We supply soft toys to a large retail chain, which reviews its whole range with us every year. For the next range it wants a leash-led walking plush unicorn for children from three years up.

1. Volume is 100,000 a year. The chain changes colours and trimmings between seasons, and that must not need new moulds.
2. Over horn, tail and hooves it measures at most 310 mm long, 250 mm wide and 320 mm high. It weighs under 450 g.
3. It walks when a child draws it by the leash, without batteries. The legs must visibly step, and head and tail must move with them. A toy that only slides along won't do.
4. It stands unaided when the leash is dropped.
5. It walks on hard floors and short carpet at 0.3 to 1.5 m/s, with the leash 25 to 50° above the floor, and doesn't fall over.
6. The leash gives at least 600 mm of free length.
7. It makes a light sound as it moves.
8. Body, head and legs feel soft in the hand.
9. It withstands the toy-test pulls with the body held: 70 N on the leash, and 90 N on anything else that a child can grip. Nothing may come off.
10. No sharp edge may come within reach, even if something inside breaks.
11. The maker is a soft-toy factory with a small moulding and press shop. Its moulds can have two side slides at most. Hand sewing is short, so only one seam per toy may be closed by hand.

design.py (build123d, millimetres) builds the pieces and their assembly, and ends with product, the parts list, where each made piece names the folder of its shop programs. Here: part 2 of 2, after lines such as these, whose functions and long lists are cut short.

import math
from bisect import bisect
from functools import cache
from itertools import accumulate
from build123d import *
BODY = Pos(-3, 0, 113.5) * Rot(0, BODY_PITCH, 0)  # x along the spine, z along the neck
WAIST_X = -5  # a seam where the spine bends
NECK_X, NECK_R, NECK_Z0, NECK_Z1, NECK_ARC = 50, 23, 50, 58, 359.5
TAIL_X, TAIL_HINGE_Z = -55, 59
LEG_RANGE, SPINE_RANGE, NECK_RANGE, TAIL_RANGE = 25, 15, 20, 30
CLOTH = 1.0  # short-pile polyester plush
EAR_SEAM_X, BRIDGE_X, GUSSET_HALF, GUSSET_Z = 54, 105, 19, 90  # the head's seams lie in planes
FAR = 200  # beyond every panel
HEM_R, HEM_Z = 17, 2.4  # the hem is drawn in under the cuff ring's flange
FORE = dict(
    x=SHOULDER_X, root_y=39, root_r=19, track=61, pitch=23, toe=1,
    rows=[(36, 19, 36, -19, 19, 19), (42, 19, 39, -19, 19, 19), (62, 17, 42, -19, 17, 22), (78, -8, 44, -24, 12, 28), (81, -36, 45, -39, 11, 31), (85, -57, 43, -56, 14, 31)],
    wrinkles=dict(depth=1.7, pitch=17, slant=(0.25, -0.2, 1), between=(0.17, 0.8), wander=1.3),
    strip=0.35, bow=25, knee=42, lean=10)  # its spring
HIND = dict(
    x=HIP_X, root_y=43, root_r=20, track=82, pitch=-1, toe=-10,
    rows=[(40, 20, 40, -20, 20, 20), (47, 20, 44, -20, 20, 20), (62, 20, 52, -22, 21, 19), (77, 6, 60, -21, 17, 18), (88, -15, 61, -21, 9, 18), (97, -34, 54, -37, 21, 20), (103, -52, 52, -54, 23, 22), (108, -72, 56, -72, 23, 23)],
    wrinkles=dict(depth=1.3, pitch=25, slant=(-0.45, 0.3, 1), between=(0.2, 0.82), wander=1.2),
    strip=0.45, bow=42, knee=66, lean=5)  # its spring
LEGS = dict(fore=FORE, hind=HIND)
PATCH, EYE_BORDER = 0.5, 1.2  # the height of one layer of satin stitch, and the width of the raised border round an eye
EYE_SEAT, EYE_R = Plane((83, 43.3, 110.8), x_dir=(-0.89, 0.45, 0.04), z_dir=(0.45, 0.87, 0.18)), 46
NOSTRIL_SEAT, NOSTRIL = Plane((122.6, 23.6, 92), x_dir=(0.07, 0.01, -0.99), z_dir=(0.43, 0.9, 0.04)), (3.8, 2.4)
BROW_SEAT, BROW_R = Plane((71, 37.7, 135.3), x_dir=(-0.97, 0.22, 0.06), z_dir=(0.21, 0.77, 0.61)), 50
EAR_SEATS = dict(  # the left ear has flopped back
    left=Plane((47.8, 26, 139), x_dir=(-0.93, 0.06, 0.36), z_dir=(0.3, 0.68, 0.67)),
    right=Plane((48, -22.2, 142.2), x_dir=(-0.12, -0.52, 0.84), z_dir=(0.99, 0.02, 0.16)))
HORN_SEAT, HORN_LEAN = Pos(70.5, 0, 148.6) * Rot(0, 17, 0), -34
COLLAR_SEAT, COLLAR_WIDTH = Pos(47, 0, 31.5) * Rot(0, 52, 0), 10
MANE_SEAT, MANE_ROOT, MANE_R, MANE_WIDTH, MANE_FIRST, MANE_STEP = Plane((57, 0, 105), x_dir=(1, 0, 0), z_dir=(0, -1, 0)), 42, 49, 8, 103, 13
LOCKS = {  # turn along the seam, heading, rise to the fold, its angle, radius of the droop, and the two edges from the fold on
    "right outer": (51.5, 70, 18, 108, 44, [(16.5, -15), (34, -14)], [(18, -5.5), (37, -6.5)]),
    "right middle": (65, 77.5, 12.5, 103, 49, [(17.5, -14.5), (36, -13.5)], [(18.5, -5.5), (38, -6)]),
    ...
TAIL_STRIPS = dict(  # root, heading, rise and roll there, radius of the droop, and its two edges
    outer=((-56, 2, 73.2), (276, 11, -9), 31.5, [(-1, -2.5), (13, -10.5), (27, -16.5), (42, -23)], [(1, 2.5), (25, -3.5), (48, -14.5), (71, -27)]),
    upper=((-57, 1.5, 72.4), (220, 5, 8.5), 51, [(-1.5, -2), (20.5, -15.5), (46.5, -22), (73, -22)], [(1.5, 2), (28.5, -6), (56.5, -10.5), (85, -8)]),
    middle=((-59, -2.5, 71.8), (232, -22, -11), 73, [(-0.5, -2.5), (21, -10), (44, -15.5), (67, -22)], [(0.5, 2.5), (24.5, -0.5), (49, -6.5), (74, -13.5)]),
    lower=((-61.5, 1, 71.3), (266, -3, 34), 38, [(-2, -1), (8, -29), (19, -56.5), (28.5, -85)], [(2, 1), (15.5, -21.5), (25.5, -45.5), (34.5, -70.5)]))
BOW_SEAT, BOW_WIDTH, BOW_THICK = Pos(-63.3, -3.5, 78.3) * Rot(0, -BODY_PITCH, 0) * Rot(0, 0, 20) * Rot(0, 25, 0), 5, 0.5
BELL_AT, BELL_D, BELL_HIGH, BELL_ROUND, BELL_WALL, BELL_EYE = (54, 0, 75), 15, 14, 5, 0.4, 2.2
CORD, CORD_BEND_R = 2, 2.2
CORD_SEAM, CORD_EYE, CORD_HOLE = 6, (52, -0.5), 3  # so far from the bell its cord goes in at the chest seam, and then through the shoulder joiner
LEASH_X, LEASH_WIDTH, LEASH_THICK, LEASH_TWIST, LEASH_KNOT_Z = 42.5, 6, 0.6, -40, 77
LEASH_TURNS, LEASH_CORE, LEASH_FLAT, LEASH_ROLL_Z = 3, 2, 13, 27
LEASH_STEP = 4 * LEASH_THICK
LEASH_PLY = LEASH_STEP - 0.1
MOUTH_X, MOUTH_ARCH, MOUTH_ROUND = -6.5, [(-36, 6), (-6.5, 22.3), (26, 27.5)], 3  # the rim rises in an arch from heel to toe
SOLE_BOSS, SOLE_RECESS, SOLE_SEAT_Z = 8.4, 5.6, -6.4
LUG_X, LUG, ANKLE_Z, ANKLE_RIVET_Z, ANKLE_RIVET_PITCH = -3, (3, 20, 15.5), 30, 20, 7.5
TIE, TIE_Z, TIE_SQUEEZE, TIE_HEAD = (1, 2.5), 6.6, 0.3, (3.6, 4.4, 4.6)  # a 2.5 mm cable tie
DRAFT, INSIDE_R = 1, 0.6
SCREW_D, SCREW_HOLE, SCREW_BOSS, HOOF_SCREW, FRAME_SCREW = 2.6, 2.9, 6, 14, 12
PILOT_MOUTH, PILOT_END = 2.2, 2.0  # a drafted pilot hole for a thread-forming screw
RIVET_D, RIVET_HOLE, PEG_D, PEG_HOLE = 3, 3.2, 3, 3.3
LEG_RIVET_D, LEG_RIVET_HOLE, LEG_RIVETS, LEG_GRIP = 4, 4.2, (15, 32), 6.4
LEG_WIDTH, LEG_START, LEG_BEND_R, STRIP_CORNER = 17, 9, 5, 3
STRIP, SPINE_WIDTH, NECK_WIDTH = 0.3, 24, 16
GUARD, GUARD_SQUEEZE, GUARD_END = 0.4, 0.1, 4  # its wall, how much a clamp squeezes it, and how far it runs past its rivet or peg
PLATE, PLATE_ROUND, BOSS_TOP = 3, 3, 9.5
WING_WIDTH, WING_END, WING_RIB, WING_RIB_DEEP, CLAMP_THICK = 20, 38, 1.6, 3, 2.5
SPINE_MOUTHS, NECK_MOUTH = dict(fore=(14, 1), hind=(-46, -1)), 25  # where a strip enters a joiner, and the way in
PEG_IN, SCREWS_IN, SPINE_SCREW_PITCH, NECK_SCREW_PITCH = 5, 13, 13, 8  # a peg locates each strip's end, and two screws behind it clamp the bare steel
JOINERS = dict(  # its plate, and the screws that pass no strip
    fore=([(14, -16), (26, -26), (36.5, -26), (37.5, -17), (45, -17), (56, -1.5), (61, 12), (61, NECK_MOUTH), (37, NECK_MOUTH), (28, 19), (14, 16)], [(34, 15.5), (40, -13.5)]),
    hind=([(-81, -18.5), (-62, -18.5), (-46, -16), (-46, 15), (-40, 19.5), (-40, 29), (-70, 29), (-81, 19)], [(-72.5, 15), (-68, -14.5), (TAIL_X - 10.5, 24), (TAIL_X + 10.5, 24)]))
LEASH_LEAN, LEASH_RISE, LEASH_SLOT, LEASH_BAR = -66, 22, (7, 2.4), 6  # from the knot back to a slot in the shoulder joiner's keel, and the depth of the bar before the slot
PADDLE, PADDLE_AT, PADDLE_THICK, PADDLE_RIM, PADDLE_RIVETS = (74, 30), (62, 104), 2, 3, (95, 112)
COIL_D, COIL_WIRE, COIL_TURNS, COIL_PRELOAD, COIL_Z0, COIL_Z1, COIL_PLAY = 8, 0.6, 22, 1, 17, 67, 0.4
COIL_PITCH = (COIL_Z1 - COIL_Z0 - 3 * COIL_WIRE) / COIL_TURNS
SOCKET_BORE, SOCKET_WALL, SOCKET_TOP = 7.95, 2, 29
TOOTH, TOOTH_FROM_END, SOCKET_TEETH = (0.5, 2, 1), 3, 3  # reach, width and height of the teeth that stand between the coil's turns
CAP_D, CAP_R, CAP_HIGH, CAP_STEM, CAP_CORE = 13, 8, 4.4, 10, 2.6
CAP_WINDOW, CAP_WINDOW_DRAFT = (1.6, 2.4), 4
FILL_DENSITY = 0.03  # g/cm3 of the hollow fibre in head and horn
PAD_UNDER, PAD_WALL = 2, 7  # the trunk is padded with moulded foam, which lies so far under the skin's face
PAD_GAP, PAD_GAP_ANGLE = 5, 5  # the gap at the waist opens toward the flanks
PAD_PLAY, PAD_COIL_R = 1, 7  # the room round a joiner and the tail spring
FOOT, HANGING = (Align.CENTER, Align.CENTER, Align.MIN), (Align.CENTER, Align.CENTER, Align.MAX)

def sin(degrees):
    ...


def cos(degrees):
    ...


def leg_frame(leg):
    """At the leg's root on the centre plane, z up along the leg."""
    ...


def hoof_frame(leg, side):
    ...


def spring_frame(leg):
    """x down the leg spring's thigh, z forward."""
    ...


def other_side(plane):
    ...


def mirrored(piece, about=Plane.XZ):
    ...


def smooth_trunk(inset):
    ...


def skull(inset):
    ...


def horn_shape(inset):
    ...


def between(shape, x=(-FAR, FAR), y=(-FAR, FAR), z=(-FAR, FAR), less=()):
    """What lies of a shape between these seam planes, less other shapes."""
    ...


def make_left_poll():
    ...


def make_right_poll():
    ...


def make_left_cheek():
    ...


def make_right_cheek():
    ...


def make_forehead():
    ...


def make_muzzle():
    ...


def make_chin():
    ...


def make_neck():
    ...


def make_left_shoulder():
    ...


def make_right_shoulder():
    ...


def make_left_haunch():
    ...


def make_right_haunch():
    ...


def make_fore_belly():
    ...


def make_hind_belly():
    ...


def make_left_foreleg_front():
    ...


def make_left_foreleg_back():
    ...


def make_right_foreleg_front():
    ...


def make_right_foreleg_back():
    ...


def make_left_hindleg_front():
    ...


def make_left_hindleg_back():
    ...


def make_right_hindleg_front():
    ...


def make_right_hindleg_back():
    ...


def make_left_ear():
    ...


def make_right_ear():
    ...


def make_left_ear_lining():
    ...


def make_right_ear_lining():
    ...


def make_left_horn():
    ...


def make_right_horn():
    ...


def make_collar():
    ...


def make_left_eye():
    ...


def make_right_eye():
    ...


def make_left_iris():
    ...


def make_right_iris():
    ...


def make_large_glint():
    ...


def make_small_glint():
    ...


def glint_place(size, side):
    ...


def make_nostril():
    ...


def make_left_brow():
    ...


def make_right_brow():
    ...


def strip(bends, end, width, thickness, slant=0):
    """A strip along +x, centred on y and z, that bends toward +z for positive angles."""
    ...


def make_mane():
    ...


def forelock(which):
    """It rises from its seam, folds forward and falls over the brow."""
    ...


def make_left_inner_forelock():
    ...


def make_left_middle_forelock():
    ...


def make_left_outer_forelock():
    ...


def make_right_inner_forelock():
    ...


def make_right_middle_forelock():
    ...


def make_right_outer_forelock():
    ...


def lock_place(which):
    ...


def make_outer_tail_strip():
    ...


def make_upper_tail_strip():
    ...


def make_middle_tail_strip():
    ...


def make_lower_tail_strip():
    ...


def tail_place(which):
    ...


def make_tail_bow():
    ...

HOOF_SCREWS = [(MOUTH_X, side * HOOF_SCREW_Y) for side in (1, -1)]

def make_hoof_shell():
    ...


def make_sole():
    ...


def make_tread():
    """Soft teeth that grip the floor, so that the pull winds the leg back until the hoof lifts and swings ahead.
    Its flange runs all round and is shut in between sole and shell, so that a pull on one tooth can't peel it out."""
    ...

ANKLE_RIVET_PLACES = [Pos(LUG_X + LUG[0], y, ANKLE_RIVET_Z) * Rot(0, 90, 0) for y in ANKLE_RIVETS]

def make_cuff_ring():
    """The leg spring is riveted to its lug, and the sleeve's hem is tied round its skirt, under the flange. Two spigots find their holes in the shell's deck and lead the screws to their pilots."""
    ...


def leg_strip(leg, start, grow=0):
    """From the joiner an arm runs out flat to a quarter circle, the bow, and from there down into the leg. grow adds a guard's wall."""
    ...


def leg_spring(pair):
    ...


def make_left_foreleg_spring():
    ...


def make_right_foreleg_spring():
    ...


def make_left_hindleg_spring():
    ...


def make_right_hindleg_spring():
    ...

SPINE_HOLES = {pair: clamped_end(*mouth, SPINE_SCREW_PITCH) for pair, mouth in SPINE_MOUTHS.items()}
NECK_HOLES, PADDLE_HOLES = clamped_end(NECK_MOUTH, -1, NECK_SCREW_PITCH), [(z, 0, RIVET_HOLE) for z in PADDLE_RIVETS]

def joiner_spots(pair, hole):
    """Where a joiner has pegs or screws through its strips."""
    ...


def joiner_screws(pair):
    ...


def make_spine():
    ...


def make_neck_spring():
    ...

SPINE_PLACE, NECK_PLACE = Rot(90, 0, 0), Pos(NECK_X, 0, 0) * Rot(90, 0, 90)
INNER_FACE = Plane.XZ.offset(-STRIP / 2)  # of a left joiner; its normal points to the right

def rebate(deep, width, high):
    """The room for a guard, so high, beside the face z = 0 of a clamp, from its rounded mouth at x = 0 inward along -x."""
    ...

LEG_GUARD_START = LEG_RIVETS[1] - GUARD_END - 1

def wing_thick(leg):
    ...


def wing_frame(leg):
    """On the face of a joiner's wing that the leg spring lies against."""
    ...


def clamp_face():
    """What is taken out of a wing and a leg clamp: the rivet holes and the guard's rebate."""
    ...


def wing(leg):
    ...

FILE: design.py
@cache
def make_leg_clamp():
    """It holds a leg spring and its guard against the wing, so that the spring bends beyond the rivets, both ways."""
    with BuildPart() as clamp:
        with BuildSketch():
            with Locations((0, LEG_START)):
                RectangleRounded(WING_WIDTH, WING_END - LEG_START, 1, align=(Align.CENTER, Align.MIN))
        extrude(amount=CLAMP_THICK)
        add(clamp_face(), mode=Mode.SUBTRACT)
    return clamp.part


def clamp_place(leg, side):
    return spring_frame(leg) * Pos(0, 0, -leg["strip"] / 2) * (Rot(0, 180, 0) if side > 0 else Rot(180, 0, 0))


def facing(spots, way):
    """Places on a left joiner's inner face: z points into the plate (1) or out of it (-1)."""
    return [Pos(x, STRIP / 2, z) * Rot(-90 * way, 0, 0) for x, z in spots]


LEASH_SEAT = Pos(LEASH_X, 0, LEASH_KNOT_Z) * Rot(0, LEASH_LEAN, 0)


@cache
def joiner(pair, side):
    """Half of a joiner, drawn as the left one. The left half has pegs, lands and screw bosses, the right one their holes."""
    (corners, plain_screws), screws, pegs = JOINERS[pair], joiner_screws(pair), joiner_spots(pair, PEG_HOLE)
    mouth, way = SPINE_MOUTHS[pair]
    mouths = [((mouth, 0), 90 + 90 * way, SPINE_WIDTH), *[((NECK_X, NECK_MOUTH), -90, NECK_WIDTH)] * (pair == "fore")]
    with BuildPart() as half:
        with BuildSketch(INNER_FACE) as plate:
            Polygon(*corners, align=None)
            fillet(plate.vertices(), PLATE_ROUND)
        extrude(amount=-PLATE)
        add(wing(LEGS[pair]))
        if side == "left":
            with Locations(*facing(screws, 1)):
                Cone(SCREW_BOSS / 2 + 0.1, SCREW_BOSS / 2, BOSS_TOP - STRIP / 2, align=FOOT)
        outer_face = half.faces().filter_by(Axis.Y).sort_by(SortBy.AREA)[-2:].sort_by(Axis.Y)[-1]
        fillet([edge for wire in outer_face.inner_wires() for edge in wire.edges()], INSIDE_R)
        for spot, turn, width in mouths:
            with Locations(facing([spot], 1)[0] * Rot(0, 0, turn)):
                add(rebate(PEG_IN + GUARD_END + 0.5, width + 1, GUARD - GUARD_SQUEEZE), mode=Mode.SUBTRACT)
        if pair == "fore":
            with Locations(BODY.inverse() * LEASH_SEAT * Pos(0, 0, LEASH_RISE)):
                Box(LEASH_SLOT[0], 4 * PLATE, LEASH_SLOT[1], align=FOOT, mode=Mode.SUBTRACT)
            with Locations(*facing([CORD_EYE], 1)):
                Cylinder(CORD_HOLE / 2, PLATE, align=FOOT, mode=Mode.SUBTRACT)
        else:  # half a socket that pinches the tail spring; its teeth stand between the turns, half a turn higher on the right
            with Locations((TAIL_X, 0, COIL_Z0 - SOCKET_WALL)):
                Cylinder(SOCKET_BORE / 2 + SOCKET_WALL, SOCKET_TOP - COIL_Z0 + SOCKET_WALL, align=FOOT)
            with Locations((TAIL_X, 0, COIL_Z0)):
                Cylinder(SOCKET_BORE / 2, FAR, align=FOOT, mode=Mode.SUBTRACT)
            with Locations(*[(TAIL_X, COIL_D / 2, COIL_Z0 + TOOTH_FROM_END + (k + (side == "right") / 2) * COIL_PITCH) for k in range(SOCKET_TEETH)]):
                Box(TOOTH[1], 2 * TOOTH[0], TOOTH[2])
            split(bisect_by=INNER_FACE, keep=Keep.BOTTOM)
        if side == "left":
            with Locations(*facing(plain_screws, -1)):  # where no strip lies under a screw, a land fills the gap
                Cylinder(SCREW_BOSS / 2, STRIP, align=FOOT)
            with Locations(*[place * Pos(0, 0, -GUARD) for place in facing(pegs, -1)]):
                Cone(PEG_D / 2, PEG_D / 2 - 0.15, PLATE + GUARD, align=FOOT)
            with Locations(*[place * Pos(0, 0, -STRIP) for place in facing(screws, 1)]):
                Cone(PILOT_MOUTH / 2, PILOT_END / 2, BOSS_TOP + STRIP / 2, align=FOOT, mode=Mode.SUBTRACT)
        else:
            for spots, hole in ((screws, SCREW_HOLE), (pegs, PEG_HOLE)):
                with Locations(*facing(spots, 1)):
                    Cylinder(hole / 2, PLATE, align=FOOT, mode=Mode.SUBTRACT)
    return half.part


def make_left_shoulder_joiner():
    return joiner("fore", "left")


def make_right_shoulder_joiner():
    return mirrored(joiner("fore", "right"))


def make_left_hip_joiner():
    return joiner("hind", "left")


def make_right_hip_joiner():
    return mirrored(joiner("hind", "right"))


@cache
def make_head_paddle():
    """It lies in the head's filling and hides the neck spring's end."""
    with BuildPart() as paddle:
        with BuildSketch():
            SlotOverall(*PADDLE)
        extrude(amount=PADDLE_THICK + PADDLE_RIM, taper=-DRAFT)
        with BuildSketch(Plane.XY.offset(PADDLE_THICK)):
            SlotOverall(*[size - 2 * PADDLE_THICK for size in PADDLE])
        extrude(amount=PADDLE_RIM, taper=-DRAFT, mode=Mode.SUBTRACT)
        fillet(paddle.edges().group_by(Axis.Z)[0] + paddle.edges().filter_by_position(Axis.Z, PADDLE_THICK - 0.01, PADDLE_THICK + 0.01), INSIDE_R)
        with Locations(*[(NECK_X - PADDLE_AT[0], z - PADDLE_AT[1]) for z in PADDLE_RIVETS]):
            Cylinder(RIVET_HOLE / 2, 2 * PADDLE_THICK, mode=Mode.SUBTRACT)
    return paddle.part


PADDLE_PLACE = Pos(PADDLE_AT[0], -STRIP / 2 - GUARD, PADDLE_AT[1]) * Rot(90, 0, 0)
PADDLE_RIVET_PLACES = [Pos(NECK_X, STRIP / 2 + GUARD, z) * Rot(-90, 0, 0) for z in PADDLE_RIVETS]


def frame_screw_places(pair):
    return [Pos(x, -STRIP / 2 - PLATE, z) * Rot(90, 0, 0) for x, z in joiner_screws(pair)]


def leg_rivet_places(leg, side):
    return [spring_frame(leg) * Pos(0, side * y, leg["strip"] / 2 + wing_thick(leg)) for y in LEG_RIVETS]


def make_tail_spring():
    with BuildPart() as coil:
        Cylinder(COIL_D / 2, COIL_Z1 - COIL_Z0, align=FOOT)
        Cylinder(COIL_D / 2 - COIL_WIRE, COIL_Z1 - COIL_Z0, align=FOOT, mode=Mode.SUBTRACT)
    return coil.part


CAP_STEM_R = (COIL_D - COIL_PLAY) / 2 - COIL_WIRE
CAP_BARBS = [(1, -TOOTH_FROM_END), (-1, -TOOTH_FROM_END - COIL_PITCH / 2)]  # side, and the level of its top


def cap_windows():
    """One over each barb, for the steel that forms its top; the cap is sewn on through them."""
    with BuildPart() as windows:
        for side, top in CAP_BARBS:
            with BuildSketch(Plane.XY.offset(top)):
                with Locations((0, side * (CAP_STEM_R - 0.3 + CAP_WINDOW[0] / 2))):
                    Rectangle(CAP_WINDOW[1], CAP_WINDOW[0])
            extrude(amount=CAP_STEM, taper=-CAP_WINDOW_DRAFT)
    return windows.part


@cache
def make_tail_cap():
    """A button that is sewn under the peak of the rump. Its stem is twisted into the tail spring until two barbs have caught behind the end turns."""
    with BuildPart() as cap:
        with Locations((0, 0, CAP_HIGH - CAP_R)):
            Sphere(CAP_R)
        Cylinder(CAP_D / 2, CAP_R, align=FOOT, mode=Mode.INTERSECT)
        Cone(CAP_STEM_R - 0.1, CAP_STEM_R, CAP_STEM, align=HANGING)
        chamfer(cap.edges().sort_by(Axis.Z)[0], 0.4)
        for side, top in CAP_BARBS:
            root, crest = side * (CAP_STEM_R - 0.4), side * (COIL_D / 2 - COIL_WIRE + TOOTH[0])
            with BuildSketch(Plane.YZ):
                Polygon((root, top), (crest, top), (crest, top - TOOTH[2] / 2), (root, top - 1.5 * TOOTH[2]), align=None)
            extrude(amount=TOOTH[1] / 2, both=True)
        add(cap_windows(), mode=Mode.SUBTRACT)
        Cone(CAP_CORE / 2 + 0.1, CAP_CORE / 2 - 0.1, 2 * CAP_STEM, mode=Mode.SUBTRACT)
    return cap.part


# ================================================================ bought pieces
@cache
def screw(length):
    with BuildPart() as piece:
        with BuildSketch(Plane.XZ):
            Polygon((0, -length), (0.25, -length), (SCREW_D / 2, 2.1 - length), (SCREW_D / 2, 0), (2.45, 0), (2.45, 1.25), (1.65, 2.15), (0, 2.15), align=None)
        revolve(axis=Axis.Z)
        with Locations((0, 0, 2.15)):
            for turn in (0, 90):
                Box(2.6, 0.6, 2.4, rotation=(0, 0, turn), mode=Mode.SUBTRACT)
    return piece.part


def make_hoof_screw():
    return screw(HOOF_SCREW)


def make_frame_screw():
    return screw(FRAME_SCREW)


@cache
def rivet(d, grip):
    """Semi-tubular, so that setting it doesn't split the plastic; drawn solid"""
    head, high = 0.875 * d, 0.6 * d
    with BuildPart() as piece:
        with BuildSketch(Plane.XZ):
            with BuildLine():
                TangentArc((0, high), (head, 0), tangent=(1, 0))
                Polyline((head, 0), (d / 2, 0), (d / 2, -grip), (head, -grip))
                TangentArc((0, -grip - high), (head, -grip), tangent=(1, 0))
                Line((0, high), (0, -grip - high))
            make_face()
        revolve(axis=Axis.Z)
    return piece.part


PADDLE_GRIP, ANKLE_GRIP = PADDLE_THICK + STRIP + 2 * GUARD, LUG[0] + HIND["strip"] + 2 * (GUARD - GUARD_SQUEEZE) - 0.05  # the guard takes up the thinner fore strip


def make_leg_rivet():
    return rivet(LEG_RIVET_D, LEG_GRIP)


def make_paddle_rivet():
    return rivet(RIVET_D, PADDLE_GRIP)


def make_ankle_rivet():
    return rivet(RIVET_D, ANKLE_GRIP)


@cache
def make_cuff_tie():
    bore = HEM_R - TIE_SQUEEZE
    with BuildPart() as tie:
        Cylinder(bore + TIE[0], TIE[1])
        with Locations((bore, 0)):
            Box(*TIE_HEAD, align=(Align.MIN, Align.CENTER, Align.CENTER))
        Cylinder(bore, TIE[1], mode=Mode.SUBTRACT)
    return tie.part


@cache
def leg_guard(pair):
    with BuildPart() as guard:
        add(leg_strip(LEGS[pair], LEG_GUARD_START, GUARD))
        add(leg_spring(pair), mode=Mode.SUBTRACT)
    return guard.part


def make_left_foreleg_guard():
    return leg_guard("fore")


def make_right_foreleg_guard():
    return mirrored(leg_guard("fore"))


def make_left_hindleg_guard():
    return leg_guard("hind")


def make_right_hindleg_guard():
    return mirrored(leg_guard("hind"))


def strip_guard(holes, width):
    """The guard of a flat strip, pierced where pegs and rivets pin it"""
    first, last = min(holes)[0] - GUARD_END, max(holes)[0] + GUARD_END
    with BuildPart() as guard:
        with Locations(((first + last) / 2, 0)):
            Box(last - first, width + 2 * GUARD, STRIP + 2 * GUARD)
            Box(FAR, width, STRIP, mode=Mode.SUBTRACT)
        for x, y, d in holes:
            with Locations((x, y)):
                Cylinder(d / 2, PLATE, mode=Mode.SUBTRACT)
    return guard.part


def make_spine_guard():
    return strip_guard([SPINE_HOLES[pair][0] for pair in LEGS], SPINE_WIDTH)


def make_neck_guard():
    return strip_guard([NECK_HOLES[0], *PADDLE_HOLES], NECK_WIDTH)


def make_bell():
    with BuildPart() as bell:
        with BuildSketch(Plane.XZ):
            RectangleRounded(BELL_D, BELL_HIGH, BELL_ROUND)
            with Locations((BELL_D / 2 + 0.1, 0)):
                Circle(0.7)
            RectangleRounded(BELL_D - 2 * BELL_WALL, BELL_HIGH - 2 * BELL_WALL, BELL_ROUND - BELL_WALL, mode=Mode.SUBTRACT)
            split(bisect_by=Plane.YZ)
        revolve(axis=Axis.Z)
        with Locations((0, 0, -BELL_HIGH / 2)):
            for turn in (0, 90):
                Box(BELL_D + 1, 1, 7, rotation=(0, 0, turn + 40), mode=Mode.SUBTRACT)
        with Locations((0, 0, 3.5 - BELL_HIGH / 2)):
            for turn in ((90, 40, 0), (90, 130, 0)):
                Cylinder(1.1, BELL_D + 1, rotation=turn, mode=Mode.SUBTRACT)
        with Locations((0, 0, BELL_HIGH / 2 + BELL_EYE - 0.25)):
            Torus(BELL_EYE, 0.5, rotation=(90, 0, 0))
    return bell.part


CORD_FOOT = Vector(BELL_AT) + Vector(0, 0, BELL_HIGH / 2 + 2 * BELL_EYE - 0.75 - CORD / 2)  # where the cord lies in the bell's eye
CORD_WAY = (BODY * Pos(CORD_EYE[0], 0, CORD_EYE[1])).position - CORD_FOOT
CORD_PLACE = Plane(CORD_FOOT, x_dir=(0, 1, 0), z_dir=CORD_WAY).location


@cache
def make_bell_loop():
    """One cord through the bell's eye and the joiner's, so that no stitch takes a pull on the bell; its knot is left out"""
    half, top = STRIP / 2 + PLATE + CORD / 2 + 0.2, CORD_WAY.length - (CORD_HOLE - CORD) / 2 + 0.1
    with BuildPart() as loop:
        with BuildLine(Plane.XZ) as path:
            corners = [(CORD_BEND_R, 0), (CORD_BEND_R, 1.5 * CORD), (CORD / 2 + 0.1, CORD_SEAM), (half, top - 2 * CORD), (half, top)]
            FilletPolyline(*corners, *[(-y, z) for y, z in corners[::-1]], radius=0.6 * CORD, close=True)
        with BuildSketch(Plane(path.wire() @ 0, z_dir=path.wire() % 0)):
            Circle(CORD / 2)
        sweep(path=path.wire())
    return loop.part


LEASH_R = LEASH_CORE + (LEASH_TURNS - 0.5) * LEASH_STEP  # of the roll's outer turn
LEASH_PLACE = Pos(LEASH_X, 0, LEASH_ROLL_Z + LEASH_R)


@cache
def make_leash():
    """Rolled up as sold. The tape leaves the roll at z = 0, and rises with a twist to a knot, from which a loop runs back round the bar of the shoulder joiner."""
    knot, top, fork = LEASH_KNOT_Z - LEASH_PLACE.position.Z, LEASH_RISE, LEASH_RISE - LEASH_BAR - 5
    turns = [(LEASH_FLAT if k else 0.6 * LEASH_FLAT, -180, LEASH_R - k * LEASH_STEP / 2) for k in range(2 * LEASH_TURNS)]
    with BuildPart() as leash:
        for f in (0, 0.25, 0.5, 0.75, 1):
            with BuildSketch(Plane.XY.offset(f * knot)):
                Rectangle(LEASH_WIDTH - 0.2, LEASH_THICK, rotation=LEASH_TWIST * (1 - f))
        loft()
        with Locations(Rot(0, 0, LEASH_TWIST - 90)):
            add(strip(turns, LEASH_FLAT / 2, LEASH_WIDTH, LEASH_PLY))
        with BuildSketch(Pos(0, 0, knot) * Rot(0, LEASH_LEAN, 0) * Plane.YZ.location):
            Rectangle(LEASH_THICK, fork, align=(Align.CENTER, Align.MIN))
            for grow, mode in ((LEASH_THICK, Mode.ADD), (0, Mode.SUBTRACT)):
                half = STRIP / 2 + PLATE + grow
                Polygon((0, fork - 2 * grow), (half, top - LEASH_BAR - 1), (half, top + grow), (-half, top + grow), (-half, top - LEASH_BAR - 1), align=None, mode=mode)
        extrude(amount=LEASH_WIDTH / 2, both=True)
        with Locations((0, 0, knot)):
            Sphere(LEASH_WIDTH / 2 + 0.3)
    return leash.part


def make_leash_tie():
    with BuildPart() as tie:
        with BuildSketch(Plane.XZ):
            for grow, mode in ((0.6, Mode.ADD), (0, Mode.SUBTRACT)):
                RectangleRounded(LEASH_WIDTH + 2 * grow, 2 * LEASH_R + LEASH_PLY + 2 * grow, grow + 0.1, mode=mode)
        extrude(amount=2)
    return tie.part


# ================================================================ padding and filling
def pad_hollow(pair, inset):
    """What lies so far inside the left half of a padding; the neck is shut, so that the head's fibre stays in."""
    way, top = (1, NECK_Z0 - inset) if pair == "fore" else (-1, FAR)
    waist = Plane((WAIST_X + way * PAD_GAP / 2, 0, 0), z_dir=(way * cos(PAD_GAP_ANGLE), -sin(PAD_GAP_ANGLE), 0))
    with BuildPart() as hollow:
        add(between(smooth_trunk(PAD_UNDER + inset), y=(0, FAR), z=(-FAR, top)))
        split(bisect_by=waist)
    return hollow.part


def pad_rooms(pair):
    """What the frame takes of the padding: a slot that sits on the joiner's wing, and room round the joiner and the neck or tail spring."""
    leg = LEGS[pair]
    with BuildPart() as rooms:
        with BuildSketch(Plane.XZ):
            Polygon(*JOINERS[pair][0], align=None)
            offset(amount=PAD_PLAY)
        extrude(amount=BOSS_TOP + PAD_PLAY, both=True)
        with Locations(wing_frame(leg) * Pos(0, 0, -leg["strip"] - CLAMP_THICK)):
            Box(WING_WIDTH, FAR, LEG_GRIP + WING_RIB_DEEP, align=FOOT)
        with Locations((NECK_X if pair == "fore" else TAIL_X, 0, SOCKET_TOP)):
            Box(NECK_WIDTH + 2 * PAD_PLAY, 2 * PAD_PLAY, FAR, align=FOOT) if pair == "fore" else Cylinder(PAD_COIL_R, FAR, align=FOOT, rotation=(0, 0, -90))
    return rooms.part


@cache
def pad(pair):
    """The left half of a hollow foam padding, which holds the skin off the frame and leaves the spine free to bend. The halves are glued together round the joiner."""
    return between(pad_hollow(pair, 0), less=[pad_hollow(pair, PAD_WALL), pad_rooms(pair)])


def make_left_chest_pad():
    return pad("fore")


def make_right_chest_pad():
    return mirrored(pad("fore"))


def make_left_rump_pad():
    return pad("hind")


def make_right_rump_pad():
    return mirrored(pad("hind"))


@cache
def make_head_filling():
    rivets = [place * make_paddle_rivet() for place in PADDLE_RIVET_PLACES]
    felt = [MANE_SEAT.location * make_mane(), *[lock_place(which) * forelock(which) for which in LOCKS]]
    with BuildPart() as fibre:
        add(skull(CLOTH))
        with Locations((NECK_X, 0, NECK_Z0)):
            Cylinder(NECK_R - 2 * CLOTH, GUSSET_Z - NECK_Z0, align=FOOT, rotation=(0, 0, 45))
        add([PADDLE_PLACE * make_head_paddle(), NECK_PLACE * make_neck_spring(), NECK_PLACE * make_neck_guard(), *felt, *rivets], mode=Mode.SUBTRACT)
    return fibre.solids().sort_by(SortBy.VOLUME)[-1]


def make_horn_filling():
    return between(horn_shape(CLOTH), z=(0, FAR), less=[HORN_SEAT.inverse() * skull(0)])


if __name__ == "__main__":
    fore, hind = leg_frame(FORE), leg_frame(HIND)
    corners = [(leg, side) for leg in (FORE, HIND) for side in (1, -1)]
    hooves = [hoof_frame(leg, side) for leg, side in corners]
    eyes, brows, nostrils = ([BODY * seat.location, BODY * other_side(seat).location] for seat in (EYE_SEAT, BROW_SEAT, NOSTRIL_SEAT))
    ears = [BODY * seat.location for seat in EAR_SEATS.values()]
    cuffs = [hoof * Pos(MOUTH_X, 0, 0) for hoof in hooves]
    large_glint, small_glint, nostril = make_large_glint(), make_small_glint(), make_nostril()
    assembly = Compound(children=[
        BODY * make_left_shoulder_joiner(),  # Left shoulder joiner-1
        BODY * make_right_shoulder_joiner(),  # Right shoulder joiner-1
        BODY * make_left_hip_joiner(),  # Left hip joiner-1
        BODY * make_right_hip_joiner(),  # Right hip joiner-1
        *[BODY * place * make_frame_screw() for pair in LEGS for place in frame_screw_places(pair)],  # Frame screw
        BODY * SPINE_PLACE * make_spine(),  # Spine-1
        BODY * NECK_PLACE * make_neck_spring(),  # Neck spring-1
        BODY * SPINE_PLACE * make_spine_guard(),  # Spine guard-1
        BODY * NECK_PLACE * make_neck_guard(),  # Neck guard-1
        BODY * PADDLE_PLACE * make_head_paddle(),  # Head paddle-1
        *[BODY * place * make_paddle_rivet() for place in PADDLE_RIVET_PLACES],  # Paddle rivet
        spring_frame(FORE) * make_left_foreleg_spring(),  # Left foreleg spring-1
        spring_frame(FORE) * make_right_foreleg_spring(),  # Right foreleg spring-1
        spring_frame(HIND) * make_left_hindleg_spring(),  # Left hindleg spring-1
        spring_frame(HIND) * make_right_hindleg_spring(),  # Right hindleg spring-1
        spring_frame(FORE) * make_left_foreleg_guard(),  # Left foreleg guard-1
        spring_frame(FORE) * make_right_foreleg_guard(),  # Right foreleg guard-1
        spring_frame(HIND) * make_left_hindleg_guard(),  # Left hindleg guard-1
        spring_frame(HIND) * make_right_hindleg_guard(),  # Right hindleg guard-1
        *[clamp_place(leg, side) * make_leg_clamp() for leg, side in corners],  # Leg clamp
        *[place * make_leg_rivet() for leg, side in corners for place in leg_rivet_places(leg, side)],  # Leg rivet
        BODY * Pos(TAIL_X, 0, COIL_Z0) * make_tail_spring(),  # Tail spring-1
        BODY * Pos(TAIL_X, 0, COIL_Z1) * make_tail_cap(),  # Tail cap-1
        *[hoof * make_hoof_shell() for hoof in hooves],  # Hoof shell
        *[hoof * make_sole() for hoof in hooves],  # Sole
        *[hoof * make_tread() for hoof in hooves],  # Tread
        *[cuff * make_cuff_ring() for cuff in cuffs],  # Cuff ring
        *[cuff * place * make_ankle_rivet() for cuff in cuffs for place in ANKLE_RIVET_PLACES],  # Ankle rivet
        *[cuff * Pos(0, 0, TIE_Z) * make_cuff_tie() for cuff in cuffs],  # Cuff tie
        *[hoof * Pos(x, y, SOLE_SEAT_Z) * Rot(180, 0, 0) * make_hoof_screw() for hoof in hooves for x, y in HOOF_SCREWS],  # Hoof screw
        BODY * make_left_shoulder(),  # Left shoulder-1
        BODY * make_right_shoulder(),  # Right shoulder-1
        BODY * make_left_haunch(),  # Left haunch-1
        BODY * make_right_haunch(),  # Right haunch-1
        BODY * make_fore_belly(),  # Fore belly-1
        BODY * make_hind_belly(),  # Hind belly-1
        fore * make_left_foreleg_front(),  # Left foreleg front-1
        fore * make_left_foreleg_back(),  # Left foreleg back-1
        fore * make_right_foreleg_front(),  # Right foreleg front-1
        fore * make_right_foreleg_back(),  # Right foreleg back-1
        hind * make_left_hindleg_front(),  # Left hindleg front-1
        hind * make_left_hindleg_back(),  # Left hindleg back-1
        hind * make_right_hindleg_front(),  # Right hindleg front-1
        hind * make_right_hindleg_back(),  # Right hindleg back-1
        BODY * Pos(NECK_X, 0, NECK_Z0) * make_neck(),  # Neck-1
        BODY * make_left_poll(),  # Left poll-1
        BODY * make_right_poll(),  # Right poll-1
        BODY * make_left_cheek(),  # Left cheek-1
        BODY * make_right_cheek(),  # Right cheek-1
        BODY * make_forehead(),  # Forehead-1
        BODY * make_muzzle(),  # Muzzle-1
        BODY * make_chin(),  # Chin-1
        eyes[0] * make_left_eye(),  # Left eye-1
        eyes[1] * make_right_eye(),  # Right eye-1
        eyes[0] * Pos(0, 0, PATCH) * make_left_iris(),  # Left iris-1
        eyes[1] * Pos(0, 0, PATCH) * make_right_iris(),  # Right iris-1
        *[eye * glint_place("large", side) * large_glint for eye, side in zip(eyes, (1, -1))],  # Large glint
        *[eye * glint_place("small", side) * small_glint for eye, side in zip(eyes, (1, -1))],  # Small glint
        *[seat * nostril for seat in nostrils],  # Nostril
        brows[0] * make_left_brow(),  # Left brow-1
        brows[1] * make_right_brow(),  # Right brow-1
        ears[0] * make_left_ear(),  # Left ear-1
        ears[1] * make_right_ear(),  # Right ear-1
        ears[0] * make_left_ear_lining(),  # Left ear lining-1
        ears[1] * make_right_ear_lining(),  # Right ear lining-1
        BODY * HORN_SEAT * make_left_horn(),  # Left horn-1
        BODY * HORN_SEAT * make_right_horn(),  # Right horn-1
        BODY * MANE_SEAT.location * make_mane(),  # Mane-1
        BODY * lock_place("left inner") * make_left_inner_forelock(),  # Left inner forelock-1
        BODY * lock_place("left middle") * make_left_middle_forelock(),  # Left middle forelock-1
        BODY * lock_place("left outer") * make_left_outer_forelock(),  # Left outer forelock-1
        BODY * lock_place("right inner") * make_right_inner_forelock(),  # Right inner forelock-1
        BODY * lock_place("right middle") * make_right_middle_forelock(),  # Right middle forelock-1
        BODY * lock_place("right outer") * make_right_outer_forelock(),  # Right outer forelock-1
        tail_place("lower") * make_lower_tail_strip(),  # Lower tail strip-1
        tail_place("middle") * make_middle_tail_strip(),  # Middle tail strip-1
        tail_place("upper") * make_upper_tail_strip(),  # Upper tail strip-1
        tail_place("outer") * make_outer_tail_strip(),  # Outer tail strip-1
        BODY * BOW_SEAT * make_tail_bow(),  # Tail bow-1
        BODY * COLLAR_SEAT * make_collar(),  # Collar-1
        Pos(BELL_AT) * make_bell(),  # Bell-1
        CORD_PLACE * make_bell_loop(),  # Bell loop-1
        LEASH_PLACE * make_leash(),  # Leash-1
        Pos(LEASH_X, 0, LEASH_ROLL_Z) * Rot(0, 0, LEASH_TWIST) * Pos(0, 2.6, 0) * make_leash_tie(),  # Leash tie-1
        BODY * make_left_chest_pad(),  # Left chest pad-1
        BODY * make_right_chest_pad(),  # Right chest pad-1
        BODY * make_left_rump_pad(),  # Left rump pad-1
        BODY * make_right_rump_pad(),  # Right rump pad-1
        BODY * make_head_filling(),  # Head filling-1
        BODY * HORN_SEAT * make_horn_filling(),  # Horn filling-1
    ])

    def made(names, material, finish, **words):
        return {name: {"folder": name.lower().replace(" ", "_"), "material": material, "finish": finish, **words} for name in names}

    def handed(*names):
        return [f"{side} {name}" for name in names for side in ("Left", "Right")]

    def fibre(name, make):
        return {name: {"bought": f"hollow siliconised polyester fibre, {name.lower()}", "material": "foam", "finish": "#f6e6ea fabric", "grams": round(make().volume / 1000 * FILL_DENSITY, 1)}}

    def thread(names, colour, finish):
        return {name: {"bought": f"{colour} polyester embroidery thread, stitched as the {name.lower()}", "material": "fabric", "finish": finish} for name in names}

    def one(names):
        return [f"{name}-1" for name in names]

    def sewn(*pairs):
        return [[f"{a}-1", f"{b}-1", "sew"] for a, b in pairs]

    def point(place):
        return [round(v, 2) for v in place.position]

    def way(place, direction):
        return [round(v, 4) for v in (Location((0, 0, 0), place.orientation) * Pos(direction)).position]

    def put(copies, place, direction, travel):
        return {"put": copies, "from": way(place, direction), "travel": travel}

    PINK, MAGENTA, PEACH = "#eba0b8 fabric", "#ee3d8a felt", "#f8d2a4 fabric"
    LIMBS = ["Left foreleg", "Right foreleg", "Left hindleg", "Right hindleg"]
    HEAD_PANELS = [*handed("poll", "cheek"), "Forehead", "Muzzle", "Chin"]
    SIDES = [("Left", 1), ("Right", -1)]
    FORELOCKS = [f"{which.capitalize()} forelock" for which in LOCKS]

    TAIL = [f"{which.title()} tail strip" for which in reversed(TAIL_STRIPS)]
    FRAME_SCREWS = [f"Frame screw-{k + 1}" for k in range(sum(len(frame_screw_places(pair)) for pair in LEGS))]
    SHOULDER_SCREWS, HIP_SCREWS = FRAME_SCREWS[:len(frame_screw_places("fore"))], FRAME_SCREWS[len(frame_screw_places("fore")):]

    def twins(name, k):
        return [f"{name}-{2 * k + 1}", f"{name}-{2 * k + 2}"]

    def limb_copies(k):
        return [*one(f"{LIMBS[k]} {part}" for part in ("spring", "guard", "front", "back")), *[f"{part}-{k + 1}" for part in ("Hoof shell", "Sole", "Tread", "Cuff ring", "Cuff tie")],
                *twins("Hoof screw", k), *twins("Ankle rivet", k)]

    def limb_joins(k):
        limb, flank = LIMBS[k], f"{LIMBS[k].split()[0]} {'shoulder' if k < 2 else 'haunch'}"
        return [*sewn((f"{limb} front", f"{limb} back"), (f"{limb} front", flank), (f"{limb} back", flank)), *[[f"Cuff tie-{k + 1}", f"{limb} {face}-1", "tie"] for face in ("front", "back")]]

    def guarded(spring, guard):
        """The guard is drawn on, and then pierced through the strip's holes."""
        return [{"put": [f"{spring}-1"]}, {"put": [f"{guard}-1"], "along": f"{spring}-1"}]

    def joiner_group(k):
        (leg, side), name = corners[k], f"{LIMBS[k].split()[0]} {'shoulder' if k < 2 else 'hip'} joiner"
        return {"group": LIMBS[k], "steps": [
            *guarded(f"{LIMBS[k]} spring", f"{LIMBS[k]} guard"), put([f"{name}-1"], spring_frame(leg), (0, 0, 1), 15), put([f"Leg clamp-{k + 1}"], spring_frame(leg), (0, side, -1), 15),
            put(twins("Leg rivet", k), spring_frame(leg), (0, 0, 1), 15)]}

    def cheek_group(k):
        side = SIDES[k][0]
        stitches = [f"{side} eye-1", f"{side} iris-1", f"Large glint-{k + 1}", f"Small glint-{k + 1}", f"{side} brow-1", f"Nostril-{k + 1}"]
        return {"group": f"{side} face", "steps": [{"put": [f"{side} cheek-1"]}, *[{"put": [copy], "in_place": "threaded"} for copy in stitches]]}

    def sleeve_group(k):
        return {"group": f"{LIMBS[k]} sleeve", "steps": [{"put": [f"{LIMBS[k]} back-1"]}, put([f"{LIMBS[k]} front-1"], hooves[k], (1, 0, 0), 20)]}

    def sole_group(k):
        return {"group": f"Sole {k + 1}", "steps": [{"put": [f"Sole-{k + 1}"]}, put([f"Tread-{k + 1}"], hooves[k], (0, 0, 1), 20)]}

    def hoof_steps(k):
        """The slack sleeve is pushed back while the ring is riveted on, and then drawn down over it and tied."""
        hoof, down = hooves[k], (0, 0, -1)
        return [
            put([f"Cuff ring-{k + 1}"], hoof, down, 35), put(twins("Ankle rivet", k), hoof, (1, 0, 0), 12), {"put": [f"Cuff tie-{k + 1}"], "in_place": "tied"},
            put([f"Hoof shell-{k + 1}"], hoof, down, 35), put([f"@Sole {k + 1}"], hoof, down, 15), put(twins("Hoof screw", k), hoof, down, 25)]

    def stride(lead):
        """Two hooves grip, and the pull winds their springs back, while the other two swing ahead; spine, head and tail sway with them."""
        ahead, behind = ("left", "right") if lead > 0 else ("right", "left")
        return {f"{ahead} foreleg": -6, f"{behind} foreleg": 22, f"{behind} hindleg": -10, f"{ahead} hindleg": 12, "spine": 10 * lead, "neck": 9 * lead, "tail": -10 * lead}

    # No motor, cell, board or wire: the child's pull on the leash is the only drive, and every axis is a spring.
    product = {
        "name": "Leash-led walking plush unicorn",
        "yearly": 100000,
        "pieces": {
            **made([*handed("shoulder", "haunch"), "Fore belly", "Hind belly", "Neck", *HEAD_PANELS, *handed("ear")], "fabric", PINK),
            **made([f"{limb} {face}" for limb in LIMBS for face in ("front", "back")], "fabric", PINK),
            **made(handed("ear lining"), "fabric", PEACH),
            **made(handed("horn"), "fabric", "#b0488f fabric"),
            **made(["Mane", *FORELOCKS, *TAIL], "felt", MAGENTA),
            **made(handed("chest pad", "rump pad"), "foam", "#f0ece0 rubber"),
            **made(["Hoof shell", "Sole"], "ABS", "#f4f4ee plastic"),
            **made(["Tread"], "TPE", "#f4f4ee rubber"),
            **made([*handed("shoulder joiner", "hip joiner"), "Leg clamp"], "ABS", "#d8d4c4 plastic"),
            **made(["Cuff ring", "Head paddle", "Tail cap"], "PP", "#d8d4c4 plastic"),
            **made([*[f"{limb} spring" for limb in LIMBS], "Spine", "Neck spring"], "stainless spring steel 301", "stainless steel", flexible=True),
            **made(["Tail spring"], "stainless steel 304", "stainless steel", flexible=True),
            "Hoof screw": {"bought": f"TAPPING {SCREW_D}x{HOOF_SCREW}"},
            "Frame screw": {"bought": f"TAPPING {SCREW_D}x{FRAME_SCREW}"},
            "Leg rivet": {"bought": f"RIVET {LEG_RIVET_D}x{LEG_GRIP}"},
            "Ankle rivet": {"bought": f"RIVET {RIVET_D}x{ANKLE_GRIP:g}"},
            "Paddle rivet": {"bought": f"RIVET {RIVET_D}x{PADDLE_GRIP:g}"},
            "Cuff tie": {"bought": f"cable tie {TIE[1]} x 160, 80 N", "material": "PA6", "finish": "#f4f4ee plastic", "flexible": True},
            **thread(handed("eye"), "black", "#1c1a1a fabric"), **thread(handed("iris"), "gold", "#e6c592 fabric"),
            **thread(["Large glint", "Small glint"], "white", "#f4f4f4 fabric"), **thread([*handed("brow"), "Nostril"], "peach", PEACH),
            "Collar": {"bought": f"polyester ribbon {COLLAR_WIDTH} x 240", "material": "fabric", "finish": "#ec8cc4 fabric"},
            "Tail bow": {"bought": f"polyester ribbon {BOW_WIDTH} x 90", "material": "fabric", "finish": "#dcb4c8 fabric"},
            "Bell": {"bought": f"jingle bell {BELL_D} mm, nickel-plated steel", "material": "steel DC01", "finish": "chrome", "grams": 2.6},
            "Bell loop": {"bought": f"braided polyester cord {CORD} mm", "material": "fabric", "finish": "#c486c0 fabric"},
            "Leash": {"bought": f"polyester webbing {LEASH_WIDTH} x 750", "material": "fabric", "finish": "#ecca78 fabric"},
            "Leash tie": {"bought": "elastic band 2 x 0.6", "material": "rubber", "finish": "#eee6c8 rubber"},
            **{f"{name} guard": {"bought": f"braided aramid sleeve coated with soft TPE, {GUARD} mm wall, cut for the {name.lower()}", "material": "TPE", "finish": "black rubber"} for name in [*LIMBS, "Spine", "Neck"]},
            **fibre("Head filling", make_head_filling), **fibre("Horn filling", make_horn_filling),
        },
        "bodies": {
            "chest": one(handed("shoulder joiner")),
            "rump": [*one([*handed("hip joiner", "haunch", "rump pad"), "Spine", "Spine guard", "Hind belly", "Tail spring"]), *HIP_SCREWS, *twins("Leg clamp", 1), *twins("Leg rivet", 2), *twins("Leg rivet", 3)],
            "head": [*one([*HEAD_PANELS, *handed("eye", "iris", "brow", "ear", "ear lining", "horn"), *FORELOCKS, "Mane", "Neck spring", "Neck guard", "Head paddle", "Head filling", "Horn filling"]),
                     *[f"{name}-{k}" for name in ("Large glint", "Small glint", "Nostril", "Paddle rivet") for k in (1, 2)]],
            "tail": one(["Tail cap", *TAIL, "Tail bow"]),
            **{limb.lower(): limb_copies(k) for k, limb in enumerate(LIMBS)},
        },
        "joins": [
            *sewn(("Left shoulder", "Right shoulder"), ("Left haunch", "Right haunch"), ("Left poll", "Right poll"), ("Left horn", "Right horn")),
            *sewn(("Forehead", "Muzzle"), ("Chin", "Muzzle"), ("Fore belly", "Hind belly"), ("Neck", "Chin")),
            *sewn(("Tail cap", "Left haunch"), ("Tail cap", "Right haunch"), ("Tail bow", "Left haunch"), ("Middle tail strip", "Right haunch")),
            *sewn(("Upper tail strip", "Left haunch"), ("Lower tail strip", "Left haunch"), ("Tail bow", "Outer tail strip")),
            *sewn(*[(name, "Upper tail strip") for name in TAIL if name != "Upper tail strip"]),  # the tail is bar-tacked into one bunch
            *[[f"Left {part} pad-1", f"Right {part} pad-1", "glue"] for part in ("chest", "rump")],
            *[join for side, _ in SIDES for join in sewn(
                *[(f"{side} {a}", f"{side} {b}") for a, b in (("shoulder", "haunch"), ("poll", "cheek"), ("eye", "cheek"), ("iris", "eye"), ("brow", "cheek"), ("ear", "poll"), ("ear lining", "ear"))],
                *[(lock, under) for lock in FORELOCKS if lock.startswith(side) for under in (f"{side} poll", "Forehead" if "inner" in lock else f"{side} cheek")],
                *[(f"{side} {a}", b) for a, b in (("shoulder", "Fore belly"), ("shoulder", "Neck"), ("shoulder", "Collar"), ("haunch", "Hind belly"),
                                                  ("poll", "Neck"), ("poll", "Forehead"), ("poll", "Mane"),
                                                  ("cheek", "Neck"), ("cheek", "Forehead"), ("cheek", "Muzzle"), ("cheek", "Chin"), ("horn", "Forehead"))])],
            *[[f"{patch}-{k + 1}", f"{side} {under}-1", "sew"] for k, (side, _) in enumerate(SIDES) for patch, under in (("Large glint", "eye"), ("Small glint", "eye"), ("Nostril", "cheek"))],
            *[join for k in range(4) for join in limb_joins(k)],
            ["Tail cap-1", "Tail spring-1", "snap"],  # the coil's other end is shut in between the toothed halves of the hip joiner
            ["Bell loop-1", "Bell-1", "tie"], ["Bell loop-1", "Left shoulder joiner-1", "tie"],
            ["Leash tie-1", "Leash-1", "tie"],  # the leash is captive round the shoulder joiner's bar, and leaves close in front of it where chest and belly seams meet
        ],
        "joints": [
            # The spine also twists by up to 15 degrees, which keeps the hind hooves on the floor
            {"name": "spine", "type": "hinge", "on": "chest", "moves": "rump", "at": point(BODY * Pos(WAIST_X, 0, 0)), "axis": [0, 0, 1], "range": [-SPINE_RANGE, SPINE_RANGE], "flexes": "Spine-1"},
            {"name": "neck", "type": "hinge", "on": "chest", "moves": "head", "at": point(BODY * Pos(NECK_X, 0, (NECK_Z0 + NECK_Z1) / 2)), "axis": way(BODY, (1, 0, 0)), "range": [-NECK_RANGE, NECK_RANGE], "flexes": "Neck spring-1"},
            # The tail's coil bends as far in every direction; the hinge is its wag
            {"name": "tail", "type": "hinge", "on": "rump", "moves": "tail", "at": point(BODY * Pos(TAIL_X, 0, TAIL_HINGE_Z)), "axis": way(BODY, (1, 0, 0)), "range": [-TAIL_RANGE, TAIL_RANGE], "flexes": "Tail spring-1"},
            # The chest vaults some 7 mm over a foreleg as that swings back
            *[{"name": limb.lower(), "type": "hinge", "on": "chest" if leg is FORE else "rump", "moves": limb.lower(), "at": point(leg_frame(leg) * Pos(0, side * leg["root_y"], 0)), "axis": [0, 1, 0],
               "range": [-LEG_RANGE, LEG_RANGE], "flexes": f"{limb} spring-1"} for limb, (leg, side) in zip(LIMBS, corners)],
        ],
        "slings": [
            *[[copy, "chest", "rump"] for copy in one([*handed("shoulder"), "Fore belly"])],
            ["Neck-1", "chest", "head"], *[[copy, "rump", "tail"] for copy in one(handed("haunch"))],
            *[[f"{limb} {face}-1", "chest" if leg is FORE else "rump", limb.lower()] for limb, (leg, _) in zip(LIMBS, corners) for face in ("front", "back")],
        ],
        # The skin is sewn inside out by machine and turned, with belly and hems left open, and the head is filled. The padded frame goes in
        # at the belly, one leg spring after the other, and the belly is the only seam that is closed by hand.
        "order": [
            cheek_group(0), cheek_group(1), *[sleeve_group(k) for k in range(4)],
            *[{"group": f"{side} ear", "steps": [{"put": [f"{side} ear-1"]}, put([f"{side} ear lining-1"], ear, (0, 0, 1), 15)]} for (side, _), ear in zip(SIDES, ears)],
            {"group": "Horn", "steps": [{"put": ["Left horn-1"]}, put(["Right horn-1"], BODY, (0, -1, 0), 20), put(["Horn filling-1"], BODY * HORN_SEAT, (0, 0, -1), 40)]},
            {"group": "Skin", "steps": [
                {"put": ["Forehead-1"]}, put(["@Horn"], BODY * HORN_SEAT, (0, 0, 1), 20), put(["Muzzle-1"], BODY, (1, 0, 0), 20), put(["Chin-1"], BODY, (0, 0, -1), 20),
                *[put([f"@{side} face"], BODY, (0, y, 0), 20) for side, y in SIDES],
                *[put([f"{side} poll-1"], BODY, (0, y, 0), 55) for side, y in SIDES], put(["Mane-1"], BODY, (-1, 0, 0.3), 30),
                *[put([f"@{side} ear"], BODY, (0, y / 2, 1), 20) for side, y in SIDES], *[put([copy], BODY, (0, 0, 1), 40) for copy in one(FORELOCKS)],
                put(["Neck-1"], BODY, (0, 0, -1), 20),
                *[put([f"{side} {flank}-1"], BODY, (0, y, 0), 55) for flank in ("shoulder", "haunch") for side, y in SIDES],
                *[put([f"@{limb} sleeve"], BODY, (0, side, 0), 20) for limb, (_, side) in zip(LIMBS, corners)],
                *[put([copy], BODY, (0, 0, 1), 40) for copy in one([*TAIL, "Tail bow"])], put(["Head filling-1"], BODY, (0, 0, -1), 200)]},
            *[sole_group(k) for k in range(4)], *[joiner_group(k) for k in range(4)],
            {"group": "Spine", "steps": guarded("Spine", "Spine guard")},
            {"group": "Neck", "steps": [*guarded("Neck spring", "Neck guard"), put(["Head paddle-1"], BODY, (0, -1, 0), 10), put(twins("Paddle rivet", 0), BODY, (0, 1, 0), 10)]},
            {"put": ["@Left foreleg"]},
            put(["@Spine"], BODY, (0, -1, 0), 15), put(["@Neck"], BODY, (0, -1, 0), 15), put(["@Right foreleg"], BODY, (0, -1, 0), 20), put(SHOULDER_SCREWS, BODY, (0, -1, 0), 15),
            put(["@Left hindleg"], BODY, (0, 1, 0), 20), put(["Tail spring-1"], BODY, (0, -1, 0), 15), put(["@Right hindleg"], BODY, (0, -1, 0), 20), put(HIP_SCREWS, BODY, (0, -1, 0), 15),
            {**put(["Tail cap-1"], BODY, (0, 0, 1), 15), "lead": round(COIL_PITCH, 2), "at": point(BODY * Pos(TAIL_X, 0, COIL_Z1))},
            {"put": ["Leash-1"], "in_place": "tied"}, {"put": ["Bell loop-1"], "in_place": "tied"},
            *[put([f"{side} {part} pad-1"], BODY, (0, y, 0), 120) for part in ("chest", "rump") for side, y in SIDES],  # each is slipped over its leg spring
            put(["@Skin"], BODY, (0, 0, 1), 260),
            *[step for k in range(4) for step in hoof_steps(k)],
            {"put": ["Leash tie-1"], "in_place": "wound"}, {"put": ["Bell-1"], "along": "Bell loop-1"},
            put(["Fore belly-1"], BODY, (0, 0, -1), 30), put(["Hind belly-1"], BODY, (0, 0, -1), 30),
            {"put": ["Collar-1"], "in_place": "tied"},
        ],
        "show": [{"move": stride(lead), "seconds": 0.5} for lead in (1, -1) * 6],
        "spec": {
            "size": [274, 223, 285],
            "grams": 405,
            # The pulls of the toy tests, with the body held: 70 N on the leash, and 90 N on whatever a child can grip. A hoof's pull goes through its spring.
            "loads": [{"on": "Leash-1", "newtons": 70, "way": [cos(40), 0, sin(40)], "at": point(LEASH_SEAT)}, {"on": "Bell-1", "newtons": 90, "way": way(CORD_PLACE, (0, 0, -1))},
                      *[{"on": f"Hoof shell-{k + 1}", "newtons": 90, "way": way(hooves[k], (0, 0, -1))} for k in (0, 2)]],
        },
    }
